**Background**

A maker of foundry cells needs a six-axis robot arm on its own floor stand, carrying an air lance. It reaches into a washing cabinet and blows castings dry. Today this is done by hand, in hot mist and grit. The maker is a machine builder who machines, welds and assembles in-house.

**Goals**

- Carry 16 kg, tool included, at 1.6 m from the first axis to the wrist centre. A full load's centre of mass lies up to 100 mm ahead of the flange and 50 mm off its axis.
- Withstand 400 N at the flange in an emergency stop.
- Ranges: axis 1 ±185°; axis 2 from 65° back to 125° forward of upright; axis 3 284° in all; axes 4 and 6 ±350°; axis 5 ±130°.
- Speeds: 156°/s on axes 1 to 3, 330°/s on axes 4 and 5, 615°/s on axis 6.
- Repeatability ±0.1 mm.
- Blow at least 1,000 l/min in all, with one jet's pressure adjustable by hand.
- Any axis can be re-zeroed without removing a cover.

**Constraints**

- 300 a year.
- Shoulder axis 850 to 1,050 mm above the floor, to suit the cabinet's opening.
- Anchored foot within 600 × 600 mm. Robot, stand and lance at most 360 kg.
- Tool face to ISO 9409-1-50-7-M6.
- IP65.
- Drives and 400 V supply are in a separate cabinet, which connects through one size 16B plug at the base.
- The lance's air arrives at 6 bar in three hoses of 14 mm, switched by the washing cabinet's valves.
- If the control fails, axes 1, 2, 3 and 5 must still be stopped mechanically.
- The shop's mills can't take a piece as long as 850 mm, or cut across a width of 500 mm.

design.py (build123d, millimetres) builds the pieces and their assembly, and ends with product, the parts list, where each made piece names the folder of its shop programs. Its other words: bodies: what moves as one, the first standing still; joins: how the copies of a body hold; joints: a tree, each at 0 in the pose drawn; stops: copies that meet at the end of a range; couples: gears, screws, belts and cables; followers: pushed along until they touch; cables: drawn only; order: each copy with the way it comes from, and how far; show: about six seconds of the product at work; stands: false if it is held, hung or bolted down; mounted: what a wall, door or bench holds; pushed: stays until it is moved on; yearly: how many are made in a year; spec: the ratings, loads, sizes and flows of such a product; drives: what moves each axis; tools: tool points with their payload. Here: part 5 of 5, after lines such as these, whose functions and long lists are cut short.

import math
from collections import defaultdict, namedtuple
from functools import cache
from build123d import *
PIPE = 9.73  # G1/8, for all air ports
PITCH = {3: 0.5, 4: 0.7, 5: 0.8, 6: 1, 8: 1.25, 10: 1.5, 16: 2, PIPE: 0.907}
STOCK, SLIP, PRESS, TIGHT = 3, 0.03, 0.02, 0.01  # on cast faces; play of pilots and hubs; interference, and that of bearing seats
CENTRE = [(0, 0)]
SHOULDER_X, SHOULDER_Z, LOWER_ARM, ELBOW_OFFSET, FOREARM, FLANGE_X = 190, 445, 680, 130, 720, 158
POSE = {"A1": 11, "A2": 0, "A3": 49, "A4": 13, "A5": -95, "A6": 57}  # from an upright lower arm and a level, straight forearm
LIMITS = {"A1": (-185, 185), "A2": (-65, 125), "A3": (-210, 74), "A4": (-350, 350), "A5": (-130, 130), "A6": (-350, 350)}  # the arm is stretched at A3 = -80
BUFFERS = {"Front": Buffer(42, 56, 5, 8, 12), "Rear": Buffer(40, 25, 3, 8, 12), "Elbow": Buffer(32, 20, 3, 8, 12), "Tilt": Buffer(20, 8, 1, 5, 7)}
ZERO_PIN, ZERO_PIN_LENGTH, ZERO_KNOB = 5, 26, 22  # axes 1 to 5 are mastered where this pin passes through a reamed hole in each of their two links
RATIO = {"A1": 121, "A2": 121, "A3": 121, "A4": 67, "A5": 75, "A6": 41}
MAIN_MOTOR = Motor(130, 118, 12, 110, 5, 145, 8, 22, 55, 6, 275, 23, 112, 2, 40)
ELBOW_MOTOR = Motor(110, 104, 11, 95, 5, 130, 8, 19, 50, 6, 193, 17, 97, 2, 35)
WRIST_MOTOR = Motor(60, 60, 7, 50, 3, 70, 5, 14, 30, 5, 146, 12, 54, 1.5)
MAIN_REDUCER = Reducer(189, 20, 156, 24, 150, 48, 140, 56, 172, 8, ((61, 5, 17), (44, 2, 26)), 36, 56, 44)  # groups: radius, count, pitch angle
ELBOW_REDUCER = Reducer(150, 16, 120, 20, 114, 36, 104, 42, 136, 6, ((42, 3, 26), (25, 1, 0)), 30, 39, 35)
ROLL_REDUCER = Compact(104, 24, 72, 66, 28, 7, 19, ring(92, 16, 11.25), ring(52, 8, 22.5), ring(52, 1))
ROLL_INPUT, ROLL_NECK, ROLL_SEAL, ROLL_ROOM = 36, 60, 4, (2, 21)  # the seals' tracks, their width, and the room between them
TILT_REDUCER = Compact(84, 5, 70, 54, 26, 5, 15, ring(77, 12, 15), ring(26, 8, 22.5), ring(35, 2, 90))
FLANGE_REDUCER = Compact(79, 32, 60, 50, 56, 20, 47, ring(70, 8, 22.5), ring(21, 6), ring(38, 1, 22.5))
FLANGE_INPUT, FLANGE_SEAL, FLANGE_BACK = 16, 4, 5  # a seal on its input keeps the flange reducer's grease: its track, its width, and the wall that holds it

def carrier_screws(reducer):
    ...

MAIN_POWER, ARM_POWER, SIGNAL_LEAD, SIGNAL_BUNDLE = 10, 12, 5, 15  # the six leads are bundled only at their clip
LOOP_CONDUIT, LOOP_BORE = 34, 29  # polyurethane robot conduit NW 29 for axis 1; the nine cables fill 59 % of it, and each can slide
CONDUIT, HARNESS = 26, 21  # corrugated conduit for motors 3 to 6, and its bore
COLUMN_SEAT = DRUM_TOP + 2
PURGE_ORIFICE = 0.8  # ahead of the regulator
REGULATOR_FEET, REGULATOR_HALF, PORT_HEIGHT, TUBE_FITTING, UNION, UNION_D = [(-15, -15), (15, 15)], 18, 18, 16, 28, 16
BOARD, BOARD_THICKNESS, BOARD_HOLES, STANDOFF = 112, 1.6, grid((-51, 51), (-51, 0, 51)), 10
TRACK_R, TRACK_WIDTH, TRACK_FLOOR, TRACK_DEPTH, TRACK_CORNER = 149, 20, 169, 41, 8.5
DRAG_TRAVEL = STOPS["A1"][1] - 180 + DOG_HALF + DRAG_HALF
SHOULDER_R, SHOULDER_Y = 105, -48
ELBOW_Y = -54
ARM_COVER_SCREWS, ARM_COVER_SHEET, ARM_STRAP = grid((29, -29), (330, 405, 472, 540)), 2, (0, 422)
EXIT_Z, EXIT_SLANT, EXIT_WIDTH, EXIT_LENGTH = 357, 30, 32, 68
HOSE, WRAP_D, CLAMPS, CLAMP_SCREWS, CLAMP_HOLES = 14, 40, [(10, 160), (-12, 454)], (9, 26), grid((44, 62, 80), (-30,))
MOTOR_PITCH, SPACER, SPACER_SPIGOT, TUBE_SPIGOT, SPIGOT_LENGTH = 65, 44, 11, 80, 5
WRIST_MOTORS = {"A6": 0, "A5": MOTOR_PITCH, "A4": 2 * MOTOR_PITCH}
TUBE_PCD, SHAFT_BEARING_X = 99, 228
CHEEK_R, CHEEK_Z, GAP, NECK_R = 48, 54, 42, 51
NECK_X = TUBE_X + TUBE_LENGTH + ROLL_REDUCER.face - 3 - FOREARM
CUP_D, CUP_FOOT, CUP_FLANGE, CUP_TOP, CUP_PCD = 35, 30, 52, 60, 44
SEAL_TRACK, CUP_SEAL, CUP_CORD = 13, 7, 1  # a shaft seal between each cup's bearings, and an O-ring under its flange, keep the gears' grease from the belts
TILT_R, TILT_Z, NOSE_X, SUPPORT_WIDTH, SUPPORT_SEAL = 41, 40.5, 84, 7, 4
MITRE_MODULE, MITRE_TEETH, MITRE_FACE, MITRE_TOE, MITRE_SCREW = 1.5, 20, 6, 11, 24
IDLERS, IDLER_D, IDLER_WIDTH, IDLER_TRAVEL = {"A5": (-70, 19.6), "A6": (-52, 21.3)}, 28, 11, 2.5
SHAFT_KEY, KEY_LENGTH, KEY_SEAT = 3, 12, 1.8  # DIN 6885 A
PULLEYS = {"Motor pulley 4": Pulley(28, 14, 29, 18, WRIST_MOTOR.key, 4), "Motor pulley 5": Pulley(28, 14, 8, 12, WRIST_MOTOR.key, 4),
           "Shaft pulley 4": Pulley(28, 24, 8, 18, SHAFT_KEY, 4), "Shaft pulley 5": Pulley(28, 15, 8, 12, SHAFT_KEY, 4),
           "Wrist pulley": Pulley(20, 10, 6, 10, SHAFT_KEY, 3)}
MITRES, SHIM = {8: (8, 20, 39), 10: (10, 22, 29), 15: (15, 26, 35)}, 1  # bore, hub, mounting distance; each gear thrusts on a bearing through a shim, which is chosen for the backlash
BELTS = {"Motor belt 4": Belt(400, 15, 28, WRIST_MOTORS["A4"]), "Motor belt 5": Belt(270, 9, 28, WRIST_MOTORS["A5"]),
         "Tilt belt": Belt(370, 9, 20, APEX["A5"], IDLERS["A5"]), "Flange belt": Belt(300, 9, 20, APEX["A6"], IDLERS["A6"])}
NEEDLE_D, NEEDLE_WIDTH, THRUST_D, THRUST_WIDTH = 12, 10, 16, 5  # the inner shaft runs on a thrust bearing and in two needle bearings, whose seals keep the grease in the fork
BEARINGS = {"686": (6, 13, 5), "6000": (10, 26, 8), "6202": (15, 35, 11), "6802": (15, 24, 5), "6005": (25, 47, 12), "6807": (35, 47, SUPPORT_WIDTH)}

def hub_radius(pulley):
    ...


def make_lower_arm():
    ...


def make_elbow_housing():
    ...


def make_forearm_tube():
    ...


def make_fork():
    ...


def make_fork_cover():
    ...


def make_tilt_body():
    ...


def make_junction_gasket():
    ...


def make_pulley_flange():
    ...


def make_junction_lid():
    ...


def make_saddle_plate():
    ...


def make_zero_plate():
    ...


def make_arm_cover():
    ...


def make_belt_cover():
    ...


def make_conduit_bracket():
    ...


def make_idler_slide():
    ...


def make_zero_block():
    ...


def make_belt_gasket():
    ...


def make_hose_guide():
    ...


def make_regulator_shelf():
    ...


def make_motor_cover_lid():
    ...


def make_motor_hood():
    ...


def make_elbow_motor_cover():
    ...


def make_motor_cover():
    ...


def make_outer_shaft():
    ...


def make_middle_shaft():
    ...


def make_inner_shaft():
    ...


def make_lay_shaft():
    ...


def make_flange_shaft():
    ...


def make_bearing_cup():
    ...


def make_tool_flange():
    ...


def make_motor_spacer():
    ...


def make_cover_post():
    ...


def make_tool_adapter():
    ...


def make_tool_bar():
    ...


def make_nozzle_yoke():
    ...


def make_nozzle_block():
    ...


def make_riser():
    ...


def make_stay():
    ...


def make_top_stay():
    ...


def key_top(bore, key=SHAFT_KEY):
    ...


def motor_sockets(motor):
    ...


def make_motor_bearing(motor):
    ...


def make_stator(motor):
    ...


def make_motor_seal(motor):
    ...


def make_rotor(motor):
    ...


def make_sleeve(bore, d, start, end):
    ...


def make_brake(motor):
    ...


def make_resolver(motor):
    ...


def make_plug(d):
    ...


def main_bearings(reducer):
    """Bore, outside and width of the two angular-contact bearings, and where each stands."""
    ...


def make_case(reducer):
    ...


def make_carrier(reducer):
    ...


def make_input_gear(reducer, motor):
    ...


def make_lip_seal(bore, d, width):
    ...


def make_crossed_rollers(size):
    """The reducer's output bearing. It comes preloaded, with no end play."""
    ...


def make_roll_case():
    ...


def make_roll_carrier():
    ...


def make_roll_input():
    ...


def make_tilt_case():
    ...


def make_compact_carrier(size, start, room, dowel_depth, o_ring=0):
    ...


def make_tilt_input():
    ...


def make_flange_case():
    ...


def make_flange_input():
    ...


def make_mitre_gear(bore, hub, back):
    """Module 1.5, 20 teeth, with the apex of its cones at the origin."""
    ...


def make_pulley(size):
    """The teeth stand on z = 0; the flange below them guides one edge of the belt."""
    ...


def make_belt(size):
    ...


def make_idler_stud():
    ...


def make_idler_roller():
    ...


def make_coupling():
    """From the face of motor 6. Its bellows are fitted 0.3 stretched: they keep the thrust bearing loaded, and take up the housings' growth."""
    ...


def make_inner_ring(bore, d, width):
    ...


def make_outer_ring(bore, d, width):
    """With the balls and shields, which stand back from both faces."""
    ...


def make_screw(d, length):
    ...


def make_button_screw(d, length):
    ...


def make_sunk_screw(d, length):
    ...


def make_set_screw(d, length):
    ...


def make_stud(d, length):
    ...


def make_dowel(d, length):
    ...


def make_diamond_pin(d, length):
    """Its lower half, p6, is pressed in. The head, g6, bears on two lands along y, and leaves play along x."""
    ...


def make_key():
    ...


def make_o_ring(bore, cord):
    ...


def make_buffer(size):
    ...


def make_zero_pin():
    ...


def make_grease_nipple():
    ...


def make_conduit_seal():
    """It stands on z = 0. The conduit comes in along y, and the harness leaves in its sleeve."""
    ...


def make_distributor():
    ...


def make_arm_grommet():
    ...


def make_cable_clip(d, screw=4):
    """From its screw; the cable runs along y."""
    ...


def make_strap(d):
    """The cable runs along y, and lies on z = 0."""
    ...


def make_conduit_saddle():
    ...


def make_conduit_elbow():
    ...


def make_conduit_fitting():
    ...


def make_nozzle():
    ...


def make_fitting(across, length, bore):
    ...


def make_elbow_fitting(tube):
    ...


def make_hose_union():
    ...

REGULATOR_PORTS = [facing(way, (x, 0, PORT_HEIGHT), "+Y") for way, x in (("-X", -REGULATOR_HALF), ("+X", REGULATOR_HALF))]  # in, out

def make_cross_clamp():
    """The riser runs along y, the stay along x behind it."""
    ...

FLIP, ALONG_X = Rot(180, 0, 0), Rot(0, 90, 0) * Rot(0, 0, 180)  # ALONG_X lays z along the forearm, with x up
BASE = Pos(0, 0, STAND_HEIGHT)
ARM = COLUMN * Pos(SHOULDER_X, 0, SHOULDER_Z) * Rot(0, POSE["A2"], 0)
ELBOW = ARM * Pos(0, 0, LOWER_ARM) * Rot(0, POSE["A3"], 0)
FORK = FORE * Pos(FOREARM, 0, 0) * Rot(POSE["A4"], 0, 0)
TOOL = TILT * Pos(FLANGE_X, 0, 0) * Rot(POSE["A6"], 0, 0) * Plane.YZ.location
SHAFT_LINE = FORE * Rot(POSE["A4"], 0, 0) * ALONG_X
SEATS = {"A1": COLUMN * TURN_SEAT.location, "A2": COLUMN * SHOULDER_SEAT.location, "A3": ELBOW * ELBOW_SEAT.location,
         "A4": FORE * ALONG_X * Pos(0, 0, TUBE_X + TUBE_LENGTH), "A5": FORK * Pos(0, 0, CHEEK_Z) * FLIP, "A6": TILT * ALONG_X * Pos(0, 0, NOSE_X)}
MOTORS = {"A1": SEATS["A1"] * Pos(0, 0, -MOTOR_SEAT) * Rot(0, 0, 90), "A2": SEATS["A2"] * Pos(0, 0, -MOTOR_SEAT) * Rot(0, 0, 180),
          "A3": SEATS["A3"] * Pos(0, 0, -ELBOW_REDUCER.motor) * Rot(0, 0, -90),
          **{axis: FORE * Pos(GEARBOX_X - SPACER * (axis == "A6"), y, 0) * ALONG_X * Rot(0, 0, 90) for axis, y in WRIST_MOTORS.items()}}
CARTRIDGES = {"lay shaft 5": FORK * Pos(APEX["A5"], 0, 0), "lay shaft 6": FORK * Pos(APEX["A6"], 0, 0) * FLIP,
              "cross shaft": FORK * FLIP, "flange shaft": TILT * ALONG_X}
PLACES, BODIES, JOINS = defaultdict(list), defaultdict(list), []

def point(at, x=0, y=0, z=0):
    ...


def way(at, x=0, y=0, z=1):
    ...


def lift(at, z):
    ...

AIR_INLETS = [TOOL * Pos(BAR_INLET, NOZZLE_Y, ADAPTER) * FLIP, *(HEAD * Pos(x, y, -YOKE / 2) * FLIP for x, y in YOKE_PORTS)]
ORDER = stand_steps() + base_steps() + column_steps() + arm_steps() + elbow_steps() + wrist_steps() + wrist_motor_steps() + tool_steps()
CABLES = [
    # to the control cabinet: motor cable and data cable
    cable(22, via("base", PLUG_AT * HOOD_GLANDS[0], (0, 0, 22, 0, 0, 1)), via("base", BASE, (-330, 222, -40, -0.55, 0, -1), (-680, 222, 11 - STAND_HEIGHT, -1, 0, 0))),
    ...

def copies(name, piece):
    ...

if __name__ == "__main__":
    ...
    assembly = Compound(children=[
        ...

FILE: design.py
        *copies("Motor cover", make_motor_cover()),  # Motor cover
        *copies("Motor cover lid", make_motor_cover_lid()),  # Motor cover lid
        *copies("Main motor stator", make_stator(MAIN_MOTOR)),  # Main motor stator
        *copies("Main motor brake", make_brake(MAIN_MOTOR)),  # Main motor brake
        *copies("Main motor resolver", make_resolver(MAIN_MOTOR)),  # Main motor resolver
        *copies("Main motor bearing", make_motor_bearing(MAIN_MOTOR)),  # Main motor bearing
        *copies("Main motor seal", make_motor_seal(MAIN_MOTOR)),  # Main motor seal
        *copies("Main motor rotor", make_rotor(MAIN_MOTOR)),  # Main motor rotor
        *copies("Plug M23", make_plug(23)),  # Plug M23
        *copies("Main reducer input", make_input_gear(MAIN_REDUCER, MAIN_MOTOR)),  # Main reducer input
        *copies("Screw M6x30", make_screw(6, 30)),  # Screw M6x30
        *copies("O-ring 112x2", make_o_ring(112, 2)),  # O-ring 112x2
        *copies("Screw M8x25", make_screw(8, 25)),  # Screw M8x25
        *copies("Screw plug M8x10", make_set_screw(8, 10)),  # Screw plug M8x10
        *copies("Rear buffer", make_buffer(BUFFERS["Rear"])),  # Rear buffer
        *copies("Front buffer", make_buffer(BUFFERS["Front"])),  # Front buffer
        *copies("Zero pin", make_zero_pin()),  # Zero pin
        *copies("Screw M5x12", make_screw(5, 12)),  # Screw M5x12
        *copies("Junction gasket", make_junction_gasket()),  # Junction gasket
        *copies("Junction lid", make_junction_lid()),  # Junction lid
        *copies("Button screw M4x10", make_button_screw(4, 10)),  # Button screw M4x10
        *copies("Saddle plate", make_saddle_plate()),  # Saddle plate
        *copies("Conduit saddle", make_conduit_saddle()),  # Conduit saddle
        *copies("Screw M6x50", make_screw(6, 50)),  # Screw M6x50
        *copies("Screw M6x60", make_screw(6, 60)),  # Screw M6x60
        *copies("Zero plate", make_zero_plate()),  # Zero plate
        *copies("Button screw M5x8", make_button_screw(5, 8)),  # Button screw M5x8
        *copies("Lower arm", make_lower_arm()),  # Lower arm
        *copies("Arm cover", make_arm_cover()),  # Arm cover
        *copies("Button screw M4x8", make_button_screw(4, 8)),  # Button screw M4x8
        *copies("Strap 26", make_strap(CONDUIT)),  # Strap 26
        *copies("Arm grommet", make_arm_grommet()),  # Arm grommet
        *copies("Conduit elbow", make_conduit_elbow()),  # Conduit elbow
        *copies("Conduit fitting", make_conduit_fitting()),  # Conduit fitting
        *copies("Screw M5x20", make_screw(5, 20)),  # Screw M5x20
        *copies("Hose guide", make_hose_guide()),  # Hose guide
        *copies("Screw M5x55", make_screw(5, 55)),  # Screw M5x55
        *copies("Elbow housing", make_elbow_housing()),  # Elbow housing
        *copies("Elbow fitting 4", make_elbow_fitting(4)),  # Elbow fitting 4
        *copies("Elbow reducer carrier", make_carrier(ELBOW_REDUCER)),  # Elbow reducer carrier
        *copies("Elbow reducer case", make_case(ELBOW_REDUCER)),  # Elbow reducer case
        *copies("Elbow reducer seal", make_lip_seal(ELBOW_REDUCER.out, ELBOW_REDUCER.out + 6, 7)),  # Elbow reducer seal
        *copies("Elbow reducer outer race", make_outer_ring(*main_bearings(ELBOW_REDUCER)[0])),  # Elbow reducer outer race
        *copies("Elbow reducer inner race", make_inner_ring(*main_bearings(ELBOW_REDUCER)[0])),  # Elbow reducer inner race
        *copies("O-ring 121x2", make_o_ring(121, 2)),  # O-ring 121x2
        *copies("Joint screw M6x30", make_screw(6, 30)),  # Joint screw M6x30
        *copies("O-ring 96x2", make_o_ring(96, 2)),  # O-ring 96x2
        *copies("O-ring 35x2", make_o_ring(35, 2)),  # O-ring 35x2
        *copies("Elbow motor stator", make_stator(ELBOW_MOTOR)),  # Elbow motor stator
        *copies("Elbow motor brake", make_brake(ELBOW_MOTOR)),  # Elbow motor brake
        *copies("Elbow motor resolver", make_resolver(ELBOW_MOTOR)),  # Elbow motor resolver
        *copies("Elbow motor bearing", make_motor_bearing(ELBOW_MOTOR)),  # Elbow motor bearing
        *copies("Elbow motor seal", make_motor_seal(ELBOW_MOTOR)),  # Elbow motor seal
        *copies("Elbow motor rotor", make_rotor(ELBOW_MOTOR)),  # Elbow motor rotor
        *copies("Plug M17", make_plug(17)),  # Plug M17
        *copies("Elbow reducer input", make_input_gear(ELBOW_REDUCER, ELBOW_MOTOR)),  # Elbow reducer input
        *copies("O-ring 97x2", make_o_ring(97, 2)),  # O-ring 97x2
        *copies("Stud M8x35", make_stud(8, 35)),  # Stud M8x35
        *copies("Cover post", make_cover_post()),  # Cover post
        *copies("Distributor", make_distributor()),  # Distributor
        *copies("Screw M5x16", make_screw(5, 16)),  # Screw M5x16
        *copies("Elbow motor cover", make_elbow_motor_cover()),  # Elbow motor cover
        *copies("Grease nipple", make_grease_nipple()),  # Grease nipple
        *copies("Elbow buffer", make_buffer(BUFFERS["Elbow"])),  # Elbow buffer
        *copies("Set screw M5x12", make_set_screw(5, 12)),  # Set screw M5x12
        *copies("Conduit bracket", make_conduit_bracket()),  # Conduit bracket
        *copies("Conduit seal", make_conduit_seal()),  # Conduit seal
        *copies("Sunk screw M5x16", make_sunk_screw(5, 16)),  # Sunk screw M5x16
        *copies("Joint screw M8x25", make_screw(8, 25)),  # Joint screw M8x25
        *copies("Middle shaft", make_middle_shaft()),  # Middle shaft
        *copies("Needle bearing", make_sleeve(8.03, NEEDLE_D + PRESS, 0, NEEDLE_WIDTH)),  # Needle bearing
        *copies("Thrust bearing rear", make_sleeve(8.2, THRUST_D, 0, 1.5)),  # Thrust bearing rear
        *copies("Thrust bearing front", make_sleeve(8.02, THRUST_D - 0.2, 1.52, THRUST_WIDTH)),  # Thrust bearing front
        *copies("Parallel key", make_key()),  # Parallel key
        *copies("Shim 8", make_sleeve(8.1, 14, 0, SHIM)),  # Shim 8
        *copies("Shim 10", make_sleeve(10.1, 16, 0, SHIM)),  # Shim 10
        *copies("Shim 15", make_sleeve(15.1, 21, 0, SHIM)),  # Shim 15
        *copies("Set screw M4x5", make_set_screw(4, 5)),  # Set screw M4x5
        *copies("Set screw M4x4", make_set_screw(4, 4)),  # Set screw M4x4
        *copies("Bearing 6202 inner", make_inner_ring(*BEARINGS["6202"])),  # Bearing 6202 inner
        *copies("Bearing 6202 outer", make_outer_ring(*BEARINGS["6202"])),  # Bearing 6202 outer
        *copies("Mitre gear 15", make_mitre_gear(*MITRES[15])),  # Mitre gear 15
        *copies("Inner shaft", make_inner_shaft()),  # Inner shaft
        *copies("Mitre gear 8", make_mitre_gear(*MITRES[8])),  # Mitre gear 8
        *copies("Bearing 686 inner", make_inner_ring(*BEARINGS["686"])),  # Bearing 686 inner
        *copies("Bearing 686 outer", make_outer_ring(*BEARINGS["686"])),  # Bearing 686 outer
        *copies("Tilt body", make_tilt_body()),  # Tilt body
        *copies("Bearing 6807 inner", make_inner_ring(*BEARINGS["6807"])),  # Bearing 6807 inner
        *copies("Bearing 6807 outer", make_outer_ring(*BEARINGS["6807"])),  # Bearing 6807 outer
        *copies("Tilt seal", make_lip_seal(CUP_D, BEARINGS["6807"][1], SUPPORT_SEAL)),  # Tilt seal
        *copies("Tilt buffer", make_buffer(BUFFERS["Tilt"])),  # Tilt buffer
        *copies("O-ring 44x2", make_o_ring(44, 2)),  # O-ring 44x2
        *copies("Tilt reducer case", make_tilt_case()),  # Tilt reducer case
        *copies("Tilt reducer carrier", make_compact_carrier(TILT_REDUCER, -0.8, 13, 8, TILT_REDUCER.out - 10)),  # Tilt reducer carrier
        *copies("Tilt reducer input", make_tilt_input()),  # Tilt reducer input
        *copies("Tilt reducer crossed rollers", make_crossed_rollers(TILT_REDUCER)),  # Tilt reducer crossed rollers
        *copies("Tilt reducer seal", make_lip_seal(TILT_REDUCER.out, TILT_REDUCER.out + 6, 5)),  # Tilt reducer seal
        *copies("Dowel 6x14", make_dowel(6, 14)),  # Dowel 6x14
        *copies("Diamond pin 6x14", make_diamond_pin(6, 14)),  # Diamond pin 6x14
        *copies("O-ring 66x2", make_o_ring(66, 2)),  # O-ring 66x2
        *copies("Flange reducer case", make_flange_case()),  # Flange reducer case
        *copies("Flange reducer carrier", make_compact_carrier(FLANGE_REDUCER, 0.2, 40, 9)),  # Flange reducer carrier
        *copies("Flange reducer input", make_flange_input()),  # Flange reducer input
        *copies("Flange reducer crossed rollers", make_crossed_rollers(FLANGE_REDUCER)),  # Flange reducer crossed rollers
        *copies("Flange reducer seal", make_lip_seal(FLANGE_REDUCER.out, FLANGE_REDUCER.out + 6, 5)),  # Flange reducer seal
        *copies("Flange reducer input seal", make_lip_seal(FLANGE_INPUT, FLANGE_INPUT + 6, FLANGE_SEAL)),  # Flange reducer input seal
        *copies("Outer shaft", make_outer_shaft()),  # Outer shaft
        *copies("Fork", make_fork()),  # Fork
        *copies("Bearing cup", make_bearing_cup()),  # Bearing cup
        *copies("Cup seal", make_lip_seal(SEAL_TRACK, BEARINGS["6000"][1], CUP_SEAL)),  # Cup seal
        *copies("O-ring 35x1", make_o_ring(CUP_D, CUP_CORD)),  # O-ring 35x1
        *copies("Lay shaft", make_lay_shaft()),  # Lay shaft
        *copies("Bearing 6000 inner", make_inner_ring(*BEARINGS["6000"])),  # Bearing 6000 inner
        *copies("Bearing 6000 outer", make_outer_ring(*BEARINGS["6000"])),  # Bearing 6000 outer
        *copies("Mitre gear 10", make_mitre_gear(*MITRES[10])),  # Mitre gear 10
        *copies("Screw M3x12", make_screw(3, 12)),  # Screw M3x12
        *copies("Flange shaft", make_flange_shaft()),  # Flange shaft
        *copies("O-ring 62x1", make_o_ring(62, 1)),  # O-ring 62x1
        *copies("Screw M4x40", make_screw(4, 40)),  # Screw M4x40
        *copies("Tool flange", make_tool_flange()),  # Tool flange
        *copies("Wrist pulley", make_pulley(PULLEYS["Wrist pulley"])),  # Wrist pulley
        *copies("Set screw M3x6", make_set_screw(3, 6)),  # Set screw M3x6
        *copies("Idler slide", make_idler_slide()),  # Idler slide
        *copies("Idler stud", make_idler_stud()),  # Idler stud
        *copies("Idler roller", make_idler_roller()),  # Idler roller

        *copies("Tilt belt", make_belt(BELTS["Tilt belt"])),  # Tilt belt
        *copies("Flange belt", make_belt(BELTS["Flange belt"])),  # Flange belt
        *copies("Pulley flange", make_pulley_flange()),  # Pulley flange
        *copies("Sunk screw M3x8", make_sunk_screw(3, 8)),  # Sunk screw M3x8
        *copies("Fork cover", make_fork_cover()),  # Fork cover
        *copies("Screw M4x25", make_screw(4, 25)),  # Screw M4x25
        *copies("O-ring 60x1.5", make_o_ring(60, 1.5)),  # O-ring 60x1.5
        *copies("Roll reducer case", make_roll_case()),  # Roll reducer case
        *copies("Roll reducer carrier", make_roll_carrier()),  # Roll reducer carrier
        *copies("Roll reducer input", make_roll_input()),  # Roll reducer input
        *copies("Roll reducer crossed rollers", make_crossed_rollers(ROLL_REDUCER)),  # Roll reducer crossed rollers
        *copies("Roll reducer seal", make_lip_seal(ROLL_REDUCER.out, ROLL_REDUCER.out + 6, 5)),  # Roll reducer seal
        *copies("Roll reducer rear seal", make_lip_seal(ROLL_NECK, ROLL_REDUCER.out + 0.1, ROLL_SEAL)),  # Roll reducer rear seal
        *copies("Roll reducer input seal", make_lip_seal(ROLL_INPUT, ROLL_INPUT + 6, ROLL_SEAL)),  # Roll reducer input seal
        *copies("Screw M5x40", make_screw(5, 40)),  # Screw M5x40
        *copies("O-ring 74x2", make_o_ring(74, 2)),  # O-ring 74x2
        *copies("Forearm tube", make_forearm_tube()),  # Forearm tube
        *copies("Zero block", make_zero_block()),  # Zero block
        *copies("Dowel 4x12", make_dowel(4, 12)),  # Dowel 4x12
        *copies("Diamond pin 4x12", make_diamond_pin(4, 12)),  # Diamond pin 4x12
        *copies("Screw M4x20", make_screw(4, 20)),  # Screw M4x20
        *copies("O-ring 80x1.5", make_o_ring(80, 1.5)),  # O-ring 80x1.5
        *copies("Bearing 6005 inner", make_inner_ring(*BEARINGS["6005"])),  # Bearing 6005 inner
        *copies("Bearing 6005 outer", make_outer_ring(*BEARINGS["6005"])),  # Bearing 6005 outer
        *copies("Screw M8x30", make_screw(8, 30)),  # Screw M8x30
        *copies("Shaft pulley 4", make_pulley(PULLEYS["Shaft pulley 4"])),  # Shaft pulley 4
        *copies("Set screw M4x8", make_set_screw(4, 8)),  # Set screw M4x8
        *copies("Shaft pulley 5", make_pulley(PULLEYS["Shaft pulley 5"])),  # Shaft pulley 5
        *copies("Wrist motor stator", make_stator(WRIST_MOTOR)),  # Wrist motor stator
        *copies("Wrist motor brake", make_brake(WRIST_MOTOR)),  # Wrist motor brake
        *copies("Wrist motor resolver", make_resolver(WRIST_MOTOR)),  # Wrist motor resolver
        *copies("Wrist motor bearing", make_motor_bearing(WRIST_MOTOR)),  # Wrist motor bearing
        *copies("Wrist motor rotor", make_rotor(WRIST_MOTOR)),  # Wrist motor rotor
        *copies("Plug M12", make_plug(12)),  # Plug M12
        *copies("Motor pulley 4", make_pulley(PULLEYS["Motor pulley 4"])),  # Motor pulley 4
        *copies("Thick washer M6", make_sleeve(6.4, 17, 0, 3)),  # Thick washer M6
        *copies("Button screw M6x35", make_button_screw(6, 35)),  # Button screw M6x35
        *copies("O-ring 54x1.5", make_o_ring(54, 1.5)),  # O-ring 54x1.5
        *copies("Motor belt 4", make_belt(BELTS["Motor belt 4"])),  # Motor belt 4
        *copies("Washer M4", make_sleeve(4.3, 9, 0, 0.8)),  # Washer M4
        *copies("Motor pulley 5", make_pulley(PULLEYS["Motor pulley 5"])),  # Motor pulley 5
        *copies("Motor belt 5", make_belt(BELTS["Motor belt 5"])),  # Motor belt 5
        *copies("Bearing 6802 inner", make_inner_ring(*BEARINGS["6802"])),  # Bearing 6802 inner
        *copies("Bearing 6802 outer", make_outer_ring(*BEARINGS["6802"])),  # Bearing 6802 outer
        *copies("Coupling", make_coupling()),  # Coupling
        *copies("Motor spacer", make_motor_spacer()),  # Motor spacer
        *copies("O-ring 50x1.5", make_o_ring(50, 1.5)),  # O-ring 50x1.5
        *copies("Screw M5x60", make_screw(5, 60)),  # Screw M5x60
        *copies("Belt gasket", make_belt_gasket()),  # Belt gasket
        *copies("Belt cover", make_belt_cover()),  # Belt cover
        *copies("Button screw M4x16", make_button_screw(4, 16)),  # Button screw M4x16
        *copies("Strap 40", make_strap(WRAP_D)),  # Strap 40
        *copies("Motor hood", make_motor_hood()),  # Motor hood
        *copies("Nozzle block", make_nozzle_block()),  # Nozzle block
        *copies("Top stay", make_top_stay()),  # Top stay
        *copies("Nozzle yoke", make_nozzle_yoke()),  # Nozzle yoke
        *copies("Riser", make_riser()),  # Riser
        *copies("Cross clamp", make_cross_clamp()),  # Cross clamp
        *copies("Stay", make_stay()),  # Stay
        *copies("Set screw M6x6", make_set_screw(6, 6)),  # Set screw M6x6
        *copies("Nozzle", make_nozzle()),  # Nozzle
        *copies("Tool adapter", make_tool_adapter()),  # Tool adapter
        *copies("Screw M6x16", make_screw(6, 16)),  # Screw M6x16
        *copies("Tool bar", make_tool_bar()),  # Tool bar
        *copies("Screw M8x35", make_screw(8, 35)),  # Screw M8x35
        *copies("Screw plug M16x16", make_set_screw(16, 16)),  # Screw plug M16x16
        *copies("Screw M8x55", make_screw(8, 55)),  # Screw M8x55
        *copies("Hose fitting", make_fitting(19, 20, 6)),  # Hose fitting
        *copies("Regulator shelf", make_regulator_shelf()),  # Regulator shelf
        *copies("Screw M6x25", make_screw(6, 25)),  # Screw M6x25
        *copies("Cable clip 16", make_cable_clip(UNION_D)),  # Cable clip 16
        *copies("Hose union", make_hose_union()),  # Hose union
        *copies("Screw M4x10", make_screw(4, 10)),  # Screw M4x10
    ])


# ================================================================ the product
ORANGE, SILVER, DARK, WHITE, AMBER = "#f2920c paint", "#cfd2d4 paint", "#55585f paint", "#e6ebf0 paint", "#e08a1a rubber"


def made(material, finish, *names):
    return {name: {"folder": name.lower().replace(" ", "_"), "material": material, "finish": finish} for name in names}


def bought(name, finish, material, grams, threads=()):
    return {"bought": name, "finish": finish, "material": material, "grams": grams, **({"threads": list(threads)} if threads else {})}


def thread(d, start, end, points=CENTRE, male=False, pitch=None):
    return [{"male": male, "d": d, "pitch": pitch or PITCH[d], "from": [x, y, start], "to": [x, y, end]} for x, y in points]


def cross_thread(outside, inside, z, d=4):
    return [{"male": False, "d": d, "pitch": PITCH[d], "from": [outside, 0, z], "to": [inside, 0, z]}]


def keyed(bore, key=SHAFT_KEY):
    """How a hub is ordered; a keyway that DIN 6885 doesn't give for its bore is cut to order."""
    standard = next(width for largest, width in ((8, 2), (10, 3), (12, 4), (17, 5), (22, 6), (30, 8)) if bore <= largest)
    return f"bore {bore} H7 with {'standard' if key == standard else 'special'} keyway {key} JS9 x {key_top(0, key) + 0.2:.1f} deep"


def motor_pieces(kind, name, grams, seal=0):
    looks = {"stator": "black paint", "rotor": "steel", "brake": "blackened steel", "resolver": "copper", "bearing": "chrome"}
    pieces = {f"{kind} motor {part}": bought(name, finish, "steel", g) for (part, finish), g in zip(looks.items(), grams)}
    return pieces | ({f"{kind} motor seal": bought(name, "#5a3a2a rubber", "rubber FKM", seal)} if seal else {})


def main_reducer_pieces(kind, name, size, grams):
    looks = {"case": ORANGE, "carrier": "steel", "input": "blackened steel", "outer race": "chrome", "inner race": "chrome"}
    pieces = {f"{kind} reducer {part}": bought(name, finish, "steel", g) for (part, finish), g in zip(looks.items(), grams)}
    pieces[f"{kind} reducer carrier"]["threads"] = thread(8, size.face, size.face - 18, carrier_screws(size))
    return pieces | {f"{kind} reducer seal": bought(name, "#5a3a2a rubber", "rubber FKM", 15)}


def compact_pieces(kind, name, grams, seals=("seal",), **threads):
    looks = {"case": SILVER, "carrier": "steel", "input": "blackened steel", "crossed rollers": "chrome"}
    return {f"{kind} reducer {part}": bought(name, finish, "steel", g, threads.get(part, ())) for (part, finish), g in zip(looks.items(), grams)} | {
        f"{kind} reducer {seal}": bought(name, "#5a3a2a rubber", "rubber FKM", 4) for seal in seals}


PORT_THREADS = [{"male": False, "d": PIPE, "pitch": PITCH[PIPE], "from": point(port.location), "to": point(port.location, z=-10)} for port in REGULATOR_PORTS]
IDLER = f"flat belt idler {IDLER_D} x {IDLER_WIDTH} with ball bearings, on an M6 stud"
FINISHES = {"O-ring": "black rubber", "Joint screw": "#b85f08 paint", "Screw plug": ORANGE, "Button screw": "stainless steel"}
STANDARDS = {"Screw": "ISO4762", "Joint screw": "ISO4762", "Button screw": "ISO7380", "Set screw": "ISO4026", "Screw plug": "ISO4026",
             "Sunk screw": "ISO10642", "Stud": "ROD", "Washer": "ISO7089", "Dowel": "ISO2338", "O-ring": "ORING"}  # the O-rings are FKM
PIECES = {
    **made("mild steel S235", WHITE, "Stand top", "Stand foot", "Stand leg"),
    **made("ductile iron", ORANGE, "Base", "Column", "Lower arm"),
    **made("aluminium A356", ORANGE, "Elbow housing"),  # the foundry delivers the aluminium castings in temper T6
    **made("aluminium A356", SILVER, "Forearm tube", "Fork", "Fork cover"),
    **made("aluminium A356", DARK, "Tilt body"),
    **made("mild steel S235", ORANGE, "Hatch cover", "Terminal cover", "Arm cover", "Belt cover", "Conduit bracket"),
    **made("mild steel S235", DARK, "Junction flange", "Junction box", "Junction rim", "Saddle plate", "Zero plate"),
    **made("mild steel S235", "blackened steel", "Pulley flange", "Idler slide", "Stop gate", "Stop shoe"),
    **made("alloy steel 42CrMo4", "blackened steel", "Stop dog"),
    **made("TPU", AMBER, "Stop pad"),
    **made("mild steel S235", SILVER, "Junction lid", "Zero block"),
    **made("steel DC01", DARK, "Motor cover", "Motor cover lid", "Motor hood", "Elbow motor cover"),
    **made("rubber FKM", "black rubber", "Hatch gasket", "Terminal gasket", "Junction gasket", "Belt gasket"),
    **made("alloy steel 42CrMo4", "steel", "Outer shaft", "Middle shaft", "Lay shaft", "Flange shaft"),
    **made("hardened shaft steel", "steel", "Inner shaft"),
    **made("stainless steel 303", "stainless steel", "Bearing cup", "Tool flange", "Cover post"),
    **made("aluminium 6061-T6", "aluminium", "Motor spacer", "Tool adapter", "Tool bar", "Regulator shelf", "Nozzle yoke", "Nozzle block", "Riser", "Stay", "Top stay"),
    **made("acetal (POM)", "white plastic", "Hose guide", "Loop shelf"),
    **made("FR4", "green plastic", "Resolver board"),
    **motor_pieces("Main", "AC servo motor 130 flange, 400 V 3 kW 9.5 N m 7 A, to 4500 rpm, with 24 V brake of 20 N m, resolver, thermistor and FKM shaft seal", (8350, 3900, 1500, 300, 130), seal=9),
    **motor_pieces("Elbow", "AC servo motor 110 flange, 400 V 1.2 kW 3.8 N m 3 A, to 4500 rpm, with 24 V brake of 8 N m, resolver, thermistor and FKM shaft seal", (3850, 2000, 800, 200, 75), seal=7),
    **motor_pieces("Wrist", "AC servo motor 60 flange, 400 V 0.6 kW 1.8 N m 1.6 A, to 6000 rpm, with 24 V brake of 2.5 N m, resolver and thermistor", (1080, 550, 200, 50, 35)),
    **main_reducer_pieces("Main", "two-stage cycloidal reducer size 100, ratio 121, 1000 N m", MAIN_REDUCER, (3300, 7400, 600, 220, 110)),
    **main_reducer_pieces("Elbow", "two-stage cycloidal reducer size 42, ratio 121, 412 N m", ELBOW_REDUCER, (1900, 3300, 350, 170, 80)),
    **compact_pieces("Roll", f"hollow cycloidal reducer 104, ratio 67, 110 N m, sealed on both sides and greased for life, input {keyed(25)}", (850, 500, 220, 120), ("seal", "rear seal", "input seal"),
                     case=thread(5, 0, 13, ROLL_REDUCER.case_screws), input=cross_thread(18, key_top(25), -18)),
    **compact_pieces("Tilt", "flat cycloidal reducer 84, ratio 75, 60 N m, with sealed input, greased for life", (380, 420, 60, 70),
                     carrier=thread(5, TILT_REDUCER.face, TILT_REDUCER.face - 11, TILT_REDUCER.out_screws)),
    **compact_pieces("Flange", f"cycloidal reducer 79, ratio 41, 37 N m, sealed on both sides and greased for life, input {keyed(10)}", (750, 650, 130, 60), ("seal", "input seal"),
                     carrier=thread(5, FLANGE_REDUCER.face, FLANGE_REDUCER.face - 11, FLANGE_REDUCER.out_screws)),
    **{f"Mitre gear {bore}": bought(f"hardened mitre gear module 1.5, 20 teeth, {keyed(bore)}", "blackened steel", "steel", 55, cross_thread(hub / 2, key_top(bore), MITRE_SCREW)) for bore, hub, _ in MITRES.values()},
    **{f"Shim {bore}": bought(f"shim ring DIN 988 {bore} x {bore + 6}, 0.8 to 1.2 as needed", "steel", "steel", 1) for bore in MITRES},
    **{f"Diamond pin {d}x{length}": bought(f"diamond locating pin {d} x {length}, hardened and ground, shank p6, head g6", "blackened steel", "steel", round(d * d * length / 190, 1))
       for d, length in ((4, 12), (6, 14), (8, 16), (12, 20))},
    "Parallel key": bought(f"parallel key DIN 6885 A {SHAFT_KEY} x {SHAFT_KEY} x {KEY_LENGTH}", "steel", "steel", 0.8),
    **{name: bought(f"steel timing pulley HTD {size.teeth}-5M, {size.width} wide with one flange, {keyed(size.bore, size.key)}", "blackened steel", "steel", grams,
                    cross_thread(hub_radius(size), key_top(size.bore, size.key), size.screw - size.hub, size.screw)) for (name, size), grams in zip(PULLEYS.items(), (360, 165, 160, 165, 60))},
    **{name: bought(f"timing belt HTD {size.length}-5M-{size.width}, HNBR", "black rubber", "rubber NBR", round(size.length * size.width / 260)) for name, size in BELTS.items()},
    "Idler stud": bought(IDLER, "steel", "steel", 12, thread(6, 0, -5.5, male=True)),
    "Idler roller": bought(IDLER, "steel", "steel", 35),
    "Thick washer M6": bought("hardened thick washer DIN 6340 M6", "blackened steel", "steel", 4.5),
    "Coupling": bought(f"bellows coupling 28 x 34, 10 N m, {keyed(WRIST_MOTOR.shaft, WRIST_MOTOR.key)}, {keyed(8)}", "stainless steel", "stainless steel", 80,
                       cross_thread(14, 9, 19) + cross_thread(14, key_top(8), SPACER - 7)),
    **{f"Bearing {size} {race}": {"bought": f"BEARING {size}"} for size in ("686", "6802", "6005") for race in ("inner", "outer")},
    # Bearings that are pressed on both rings have the larger clearance that their seats take up.
    **{f"Bearing {size} {race}": bought("sealed ball bearing {}-{}, {} x {} x {}".format(size, suffix, *BEARINGS[size]), "steel", "steel", grams)
       for size, suffix, rings in (("6000", "2RS C4", (5, 14)), ("6202", "2RS C3", (13, 32)), ("6807", "2RS", (10, 18))) for race, grams in zip(("inner", "outer"), rings)},
    "Cup seal": bought(f"shaft seal {SEAL_TRACK} x {BEARINGS['6000'][1]} x {CUP_SEAL}", "#5a3a2a rubber", "rubber FKM", 4),
    "Tilt seal": bought("shaft seal 35 x 47 x 4", "#5a3a2a rubber", "rubber FKM", 4),
    "Rim seal": bought("axial lip seal for a bore of 328", "black rubber", "rubber FKM", 35),
    "Needle bearing": bought("sealed drawn cup needle bearing HK0810-2RS, 8 x 12 x 10", "steel", "steel", 3),
    **{f"Thrust bearing {race}": bought("thrust ball bearing F8-16M, 8 x 16 x 5", "steel", "steel", 2) for race in ("rear", "front")},
    **{name: {"bought": f"{STANDARDS[kind]} {size}", "finish": FINISHES.get(kind, "blackened steel")}
       for name in PLACES for kind, _, size in [name.rpartition(" ")] if kind in STANDARDS},
    **{f"Screw plug {size}": {"bought": f"ISO4026 {size}", "finish": "stainless steel"} for size in ("M8x10", "M16x16")},
    **{f"Screw {size}": {"bought": f"ISO4762 {size}", "finish": "zinc steel"} for size in ("M5x8", "M8x25")},  # those of the motors are zinc flake coated
    "Standoff": {"bought": f"STANDOFF M3x{STANDOFF}"},
    **{f"Plug M{d}": bought(f"keyed circular motor plug M{d}", "nickel", "brass", round(d ** 3 / 140), thread(d, 0, 10, pitch=1)) for d in (23, 17, 12)},
    "Lifting eye": bought("lifting eye bolt DIN 580 M10", "zinc steel", "steel", 110, thread(10, 0, -16, male=True)),
    **{f"{name} buffer": bought(f"polyurethane rubber buffer {size.d} x {size.length}, 90 Shore A, with M{size.stud} stud", AMBER if name == "Elbow" else "black rubber", "TPU",
                                round(size.d ** 2 * size.length / 900), thread(size.stud, 0, -size.stud_length, male=True)) for name, size in BUFFERS.items()},
    "Zero pin": bought(f"locating pin {ZERO_PIN} h6 with knob and M8 thread", "black plastic", "stainless steel", 30, thread(8, 0, -6, male=True)),
    "Grease nipple": bought("grease nipple DIN 71412 M8", "zinc steel", "steel", 7, thread(8, 0, -7, male=True)),
    "Connector socket": bought("heavy-duty modular connector 16B with flange gasket and latched hood, 500 V 25 A", "#8d9294 paint", "aluminium", 260),
    "Connector hood": bought("heavy-duty modular connector 16B with flange gasket and latched hood, 500 V 25 A", "#c2c5c2 paint", "aluminium", 380),
    "Loop holder": bought(f"one-screw conduit holder NW {LOOP_BORE} with rib and latched lid", "black plastic", "PA6", 10),
    "Conduit seal": bought(f"conduit end fitting {CONDUIT} to {HARNESS} with two-hole foot, potted airtight round the cores and the purge tube", "black plastic", "PA6", 18),
    "Distributor": bought("potting box, in which the loom branches into eight leads without plugs", "black plastic", "PA6", 120),
    **{f"Grommet {d}": bought(f"sealing grommet {d} for a hole of 16", "black rubber", "rubber EPDM", 1) for d in (SIGNAL_LEAD, 10)},
    "Arm grommet": bought(f"oval blind grommet for a slot of {EXIT_WIDTH} x {EXIT_LENGTH} in sheet of {ARM_COVER_SHEET}, pierced to seal round conduit {CONDUIT}", "black rubber", "rubber EPDM", 6),
    **{f"Cable clip {d}": bought(f"cushioned P-clip {d}", "stainless steel", "stainless steel", d // 2) for d in (SIGNAL_BUNDLE, UNION_D, LOOP_CONDUIT)},
    **{f"Strap {d}": bought(f"two-hole pipe saddle {d}", "stainless steel", "stainless steel", d + 10) for d in (CONDUIT, WRAP_D)},
    "Earth lug": bought("ring terminal M5", "nickel", "copper", 1),
    "Toothed washer": bought("toothed lock washer DIN 6797 for M5", "zinc steel", "steel", 0.3),
    "Cable gland": {"bought": "GLAND M16", "finish": "black plastic"},
    "Conduit gland": bought("conduit gland M25", "nickel", "brass", 60, thread(25, 0, -10, male=True, pitch=1.5)),
    **{f"Gland nut M{d}": bought(f"gland lock nut M{d}", "nickel", "brass", grams, thread(d, 0, 5, pitch=1.5)) for d, grams in ((16, 5), (25, 12))},
    "Conduit saddle": bought("aluminium pipe clamp DIN 3015 for 26", "aluminium", "aluminium", 120),
    "Conduit elbow": bought("flanged conduit elbow with gasket and fitting for 26", "black plastic", "PA6", 70),
    "Conduit fitting": bought("flanged conduit elbow with gasket and fitting for 26", "#7f8c8c plastic", "PA6", 30),
    "Nozzle": bought("blow-off nozzle G1/8, bore 2", "blackened steel", "stainless steel", 22, thread(PIPE, 0, -8, male=True)),
    "Hose fitting": bought("hose fitting G1/8 for 14", "nickel", "brass", 35, thread(PIPE, 0, -8, male=True)),
    "Tube fitting": bought("push-in fitting G1/8 for 8", "black plastic", "brass", 14, thread(PIPE, 0, -8, male=True)),
    "Orifice fitting": bought(f"push-in fitting G1/8 for 8, with a fixed orifice of {PURGE_ORIFICE}", "black plastic", "brass", 15, thread(PIPE, 0, -8, male=True)),
    **{f"Elbow fitting {d}": bought(f"push-in swivel elbow G1/8 for {d}", "black plastic", "brass", 20, thread(PIPE, 0, -8, male=True)) for d in (4, 8)},
    "Relief valve": bought("pressure relief valve G1/8, opens at 0.15 bar, 60 l/min", "brass", "brass", 22, thread(PIPE, 0, -8, male=True)),
    "Purge regulator": bought("low-pressure air regulator G1/8, 0.02 to 0.2 bar, with gauge, sealed at 0.1 bar", "black paint", "aluminium", 190, PORT_THREADS),
    "Hose union": bought("reducing hose fitting 14 to 8", "black plastic", "brass", 28),
    "Regulator": bought("relieving air pressure regulator G1/8, 0.05 to 7 bar", "black paint", "aluminium", 120, thread(20, 42, 32, pitch=1.5) + PORT_THREADS),
    "Regulator head": bought("setting head M20 for the air pressure regulator", "#eee8d5 plastic", "acetal (POM)", 70, thread(20, 42, 34, male=True, pitch=1.5)),
    "Cross clamp": bought("cross clamp 16 x 14", "aluminium", "aluminium", 60, thread(6, 14, 8) + thread(6, -30, -24))}
for kind, size in (("Main", MAIN_MOTOR), ("Elbow", ELBOW_MOTOR), ("Wrist", WRIST_MOTOR)):
    PIECES[f"{kind} motor stator"]["threads"] = [{"male": True, "d": size.plug, "pitch": 1, "from": point(at), "to": point(at, z=9)} for at in motor_sockets(size)]
    PIECES[f"{kind} motor rotor"]["threads"] = thread(6, size.shaft_length, size.shaft_length - 18)

SIDEWAYS = Rot(-90, 0, 0)  # z along the axes of shoulder and elbow
AXES = {"A1": ("base", "column", lift(BASE, COLUMN_SEAT)), "A2": ("column", "lower arm", ARM * Pos(0, SHOULDER_Y, 0) * SIDEWAYS),
        "A3": ("lower arm", "forearm", ELBOW * Pos(0, ELBOW_Y, 0) * SIDEWAYS), "A4": ("forearm", "fork", SEATS["A4"]), "A5": ("fork", "tilt", FORK), "A6": ("tilt", "flange", lift(SEATS["A6"], 30))}
SPINDLES = {"rotor 1": ("column", MOTORS["A1"]), "rotor 2": ("column", MOTORS["A2"] * FLIP), "rotor 3": ("forearm", MOTORS["A3"] * FLIP),
            **{f"rotor {axis[1]}": ("fork" if axis == "A6" else "forearm", MOTORS[axis]) for axis in WRIST_MOTORS},
            "outer shaft": ("forearm", lift(SHAFT_LINE, SHAFT_BEARING_X)), "middle shaft": ("fork", lift(SHAFT_LINE, FOREARM + NECK_X)), "tilt input": ("fork", lift(FORK, CHEEK_Z)),
            **{body: ("fork" if "lay" in body else "tilt", lift(at, CUP_FOOT)) for body, at in CARTRIDGES.items()},
            **{body: ("fork", lift(at, IDLER_WIDTH)) for body, at in zip(("idler 5", "idler 6"), PLACES["Idler roller"])}}


def hinge(name, on, moves, at):
    return {"name": name, "type": "hinge", "on": on, "moves": moves, "at": point(at), "axis": way(at)}


def geared(follows, axis, kind, number=1):
    return {"follows": follows, "drive": axis, "ratio": RATIO[axis], "between": [f"{kind} reducer input-{number}", f"{kind} reducer carrier-{number}"], "unit": True}


def drive(axis, kind, number, rated, peak, speed, **more):
    return {"joint": axis, "by": [f"{kind} motor stator-{number}", f"{kind} motor rotor-{number}"], "rated": rated, "peak": peak, "speed": speed, "brake": True, **more}


product = {
    "name": "Six-axis foundry robot with air lance",
    "yearly": 300,
    "pieces": PIECES,
    "bodies": dict(BODIES),
    "joins": JOINS,
    "joints": [*({**hinge(axis, *link), "range": [limit - POSE[axis] for limit in LIMITS[axis]]} for axis, link in AXES.items()),
               *(hinge(body, on, body, at) for body, (on, at) in SPINDLES.items()),
               {**hinge("drag stop", "base", "drag stop", lift(BASE, TRACK_FLOOR)), "range": [-DRAG_TRAVEL, DRAG_TRAVEL]}],
    "stops": [{"joint": "drag stop", "at": side * DRAG_TRAVEL, "between": [f"Stop shoe-{k}", f"Stop gate-{k}"]} for k, side in ((1, -1), (2, 1))],
    "followers": [{"joint": "drag stop", "between": [f"Stop shoe-{k}", "Stop dog-1"], "pushed": True} for k in (1, 2)],
    "couples": [
        geared("rotor 1", "A1", "Main"), geared("rotor 2", "A2", "Main", 2), geared("rotor 3", "A3", "Elbow"),
        geared("outer shaft", "A4", "Roll"),
        {"follows": "rotor 4", "drive": "outer shaft", "between": ["Motor pulley 4-1", "Shaft pulley 4-1"], "belt": "Motor belt 4-1"},
        geared("tilt input", "A5", "Tilt"),
        {"follows": "lay shaft 5", "drive": "tilt input", "between": ["Wrist pulley-1", "Wrist pulley-2"], "belt": "Tilt belt-1"},
        {"follows": "idler 5", "drive": "tilt input", "between": ["Idler roller-1", "Wrist pulley-2"], "belt": "Tilt belt-1", "crossed": True},
        {"follows": "middle shaft", "drive": "lay shaft 5", "ratio": 1, "between": ["Mitre gear 15-1", "Mitre gear 10-1"]},
        {"follows": "rotor 5", "drive": "middle shaft", "between": ["Motor pulley 5-1", "Shaft pulley 5-1"], "belt": "Motor belt 5-1"},
        geared("flange shaft", "A6", "Flange"),
        {"follows": "cross shaft", "drive": "flange shaft", "ratio": -1, "between": ["Mitre gear 10-3", "Mitre gear 10-4"]},
        {"follows": "lay shaft 6", "drive": "cross shaft", "between": ["Wrist pulley-3", "Wrist pulley-4"], "belt": "Flange belt-1"},
        {"follows": "idler 6", "drive": "cross shaft", "between": ["Idler roller-2", "Wrist pulley-4"], "belt": "Flange belt-1", "crossed": True},
        {"follows": "rotor 6", "drive": "lay shaft 6", "ratio": 1, "between": ["Mitre gear 8-1", "Mitre gear 10-2"]}],
    # Rated torque: the motor's, times the ratio, times 0.85 (main axes) or 0.75 (wrist), and no more than the reducer's.
    "drives": [drive("A1", "Main", 1, 975, 2450, 156), drive("A2", "Main", 2, 975, 2450, 156), drive("A3", "Elbow", 1, 390, 1000, 156),
               drive("A4", "Wrist", 1, 90, 220, 330), drive("A5", "Wrist", 2, 60, 120, 330, **{"with": "A4"}), drive("A6", "Wrist", 3, 37, 74, 615, **{"with": "A4"})],  # motor 6 turns with axis 5 too
    "tools": [{"on": "Tool flange-1", "at": point(TOOL), "payload_kg": 16}],
    # Supply, all from the control cabinet through the base connector; its two-channel stop circuit takes torque and brake supply away,
    # and its drives trip on overcurrent and on the motors' thermistors.
    #   Drives 1 and 2: 3 x 400 V, 7 A, 21 A peak, 2.5 mm2: a power cable each, through the loop of axis 1 and the junction box.
    #   Drive 3: 3 x 400 V, 3 A, 9 A peak, 1 mm2; drives 4 to 6: 1.6 A, 5 A peak, 0.5 mm2: the arm's power cable, the conduits of axes 1, 2 and 3, distributor, power leads.
    #   Brakes 1 to 6: 24 V, 3.5 A in all, from the cabinet's brake output: one pair in each power lead, beside the earth core.
    #   Resolver board: 24 V, 0.1 A, and its RS-485 line: board lead. After a power cut it counts on for 0.7 s, until the brakes hold, and stores the turns.
    #   Resolvers and thermistors 1 to 6: each has its own converter and latched socket on the board, and its own screened signal lead.
    #   The jacketed cables fill 59 % of the conduit's bore at axis 1, and the loom less than half of it beyond the junction box.
    #   Earth: from the connector to the screws of base, column and lower arm, and to each motor's frame.
    #   Works air, 6 bar, switched by the washing cabinet's valves: three hoses, each with an air fuse at its supply end, to five nozzles of 250 l/min; one passes the lance's regulator.
    #   Purge air, 0.1 bar from the base's sealed regulator: drum, junction box, conduit, lower arm, a tube in the harness, elbow housing, forearm tube.
    #     The way from the regulator is open, so its gauge shows the housings' pressure. The orifice ahead of it passes 33 l/min at 6 bar: that holds 0.1 bar
    #     against leaks of 5 mm2 in all, and if the regulator fails, the relief valve keeps the housings under 0.2 bar.
    # The ranges are the bare robot's; while the lance's hoses are on, the program keeps axes 1, 4 and 6 within a quarter turn of this pose,
    # and the controller's own limits stop them there. Axis 5's limit for the lance has still to be worked out.
    "cables": CABLES,
    "order": ORDER,
    "show": [{"move": {"A1": -25, "A2": 22, "A3": -45, "A5": 15}, "seconds": 1.5},
             {"move": {"A1": 20, "A2": 35, "A3": -65, "A4": -40, "A5": 95, "A6": 35}, "seconds": 1.5},
             {"move": {"A1": 45, "A2": 15, "A3": -50, "A4": 30, "A5": 150, "A6": -60}, "seconds": 1.5},
             {"move": {axis: 0 for axis in AXES}, "seconds": 2}],
    "stands": False,
    "mounted": ["Stand foot-1"],
    "spec": {"grams": 321000, "mates": [["Tool flange-1", "PCD 50"]], "volts": 400, "ip": 65,
             "loads": [*({"in": name, "bar": 0.2} for name in ("Base-1", "Elbow housing-1")), {"in": "Tool bar-1", "bar": 6},
                       {"on": "Tool flange-1", "newtons": 400, "way": [0, 0, -1], "at": point(TOOL)}],  # the payload in an emergency stop
             "flows": [{"of": "air", "bar": 6, "in": point(inlet, z=14), "out": point(nozzle, z=25), "bore": 2}
                       for inlet, nozzle in zip(AIR_INLETS, (PLACES["Nozzle"][k] for k in (2, 0, 1)))]},
}
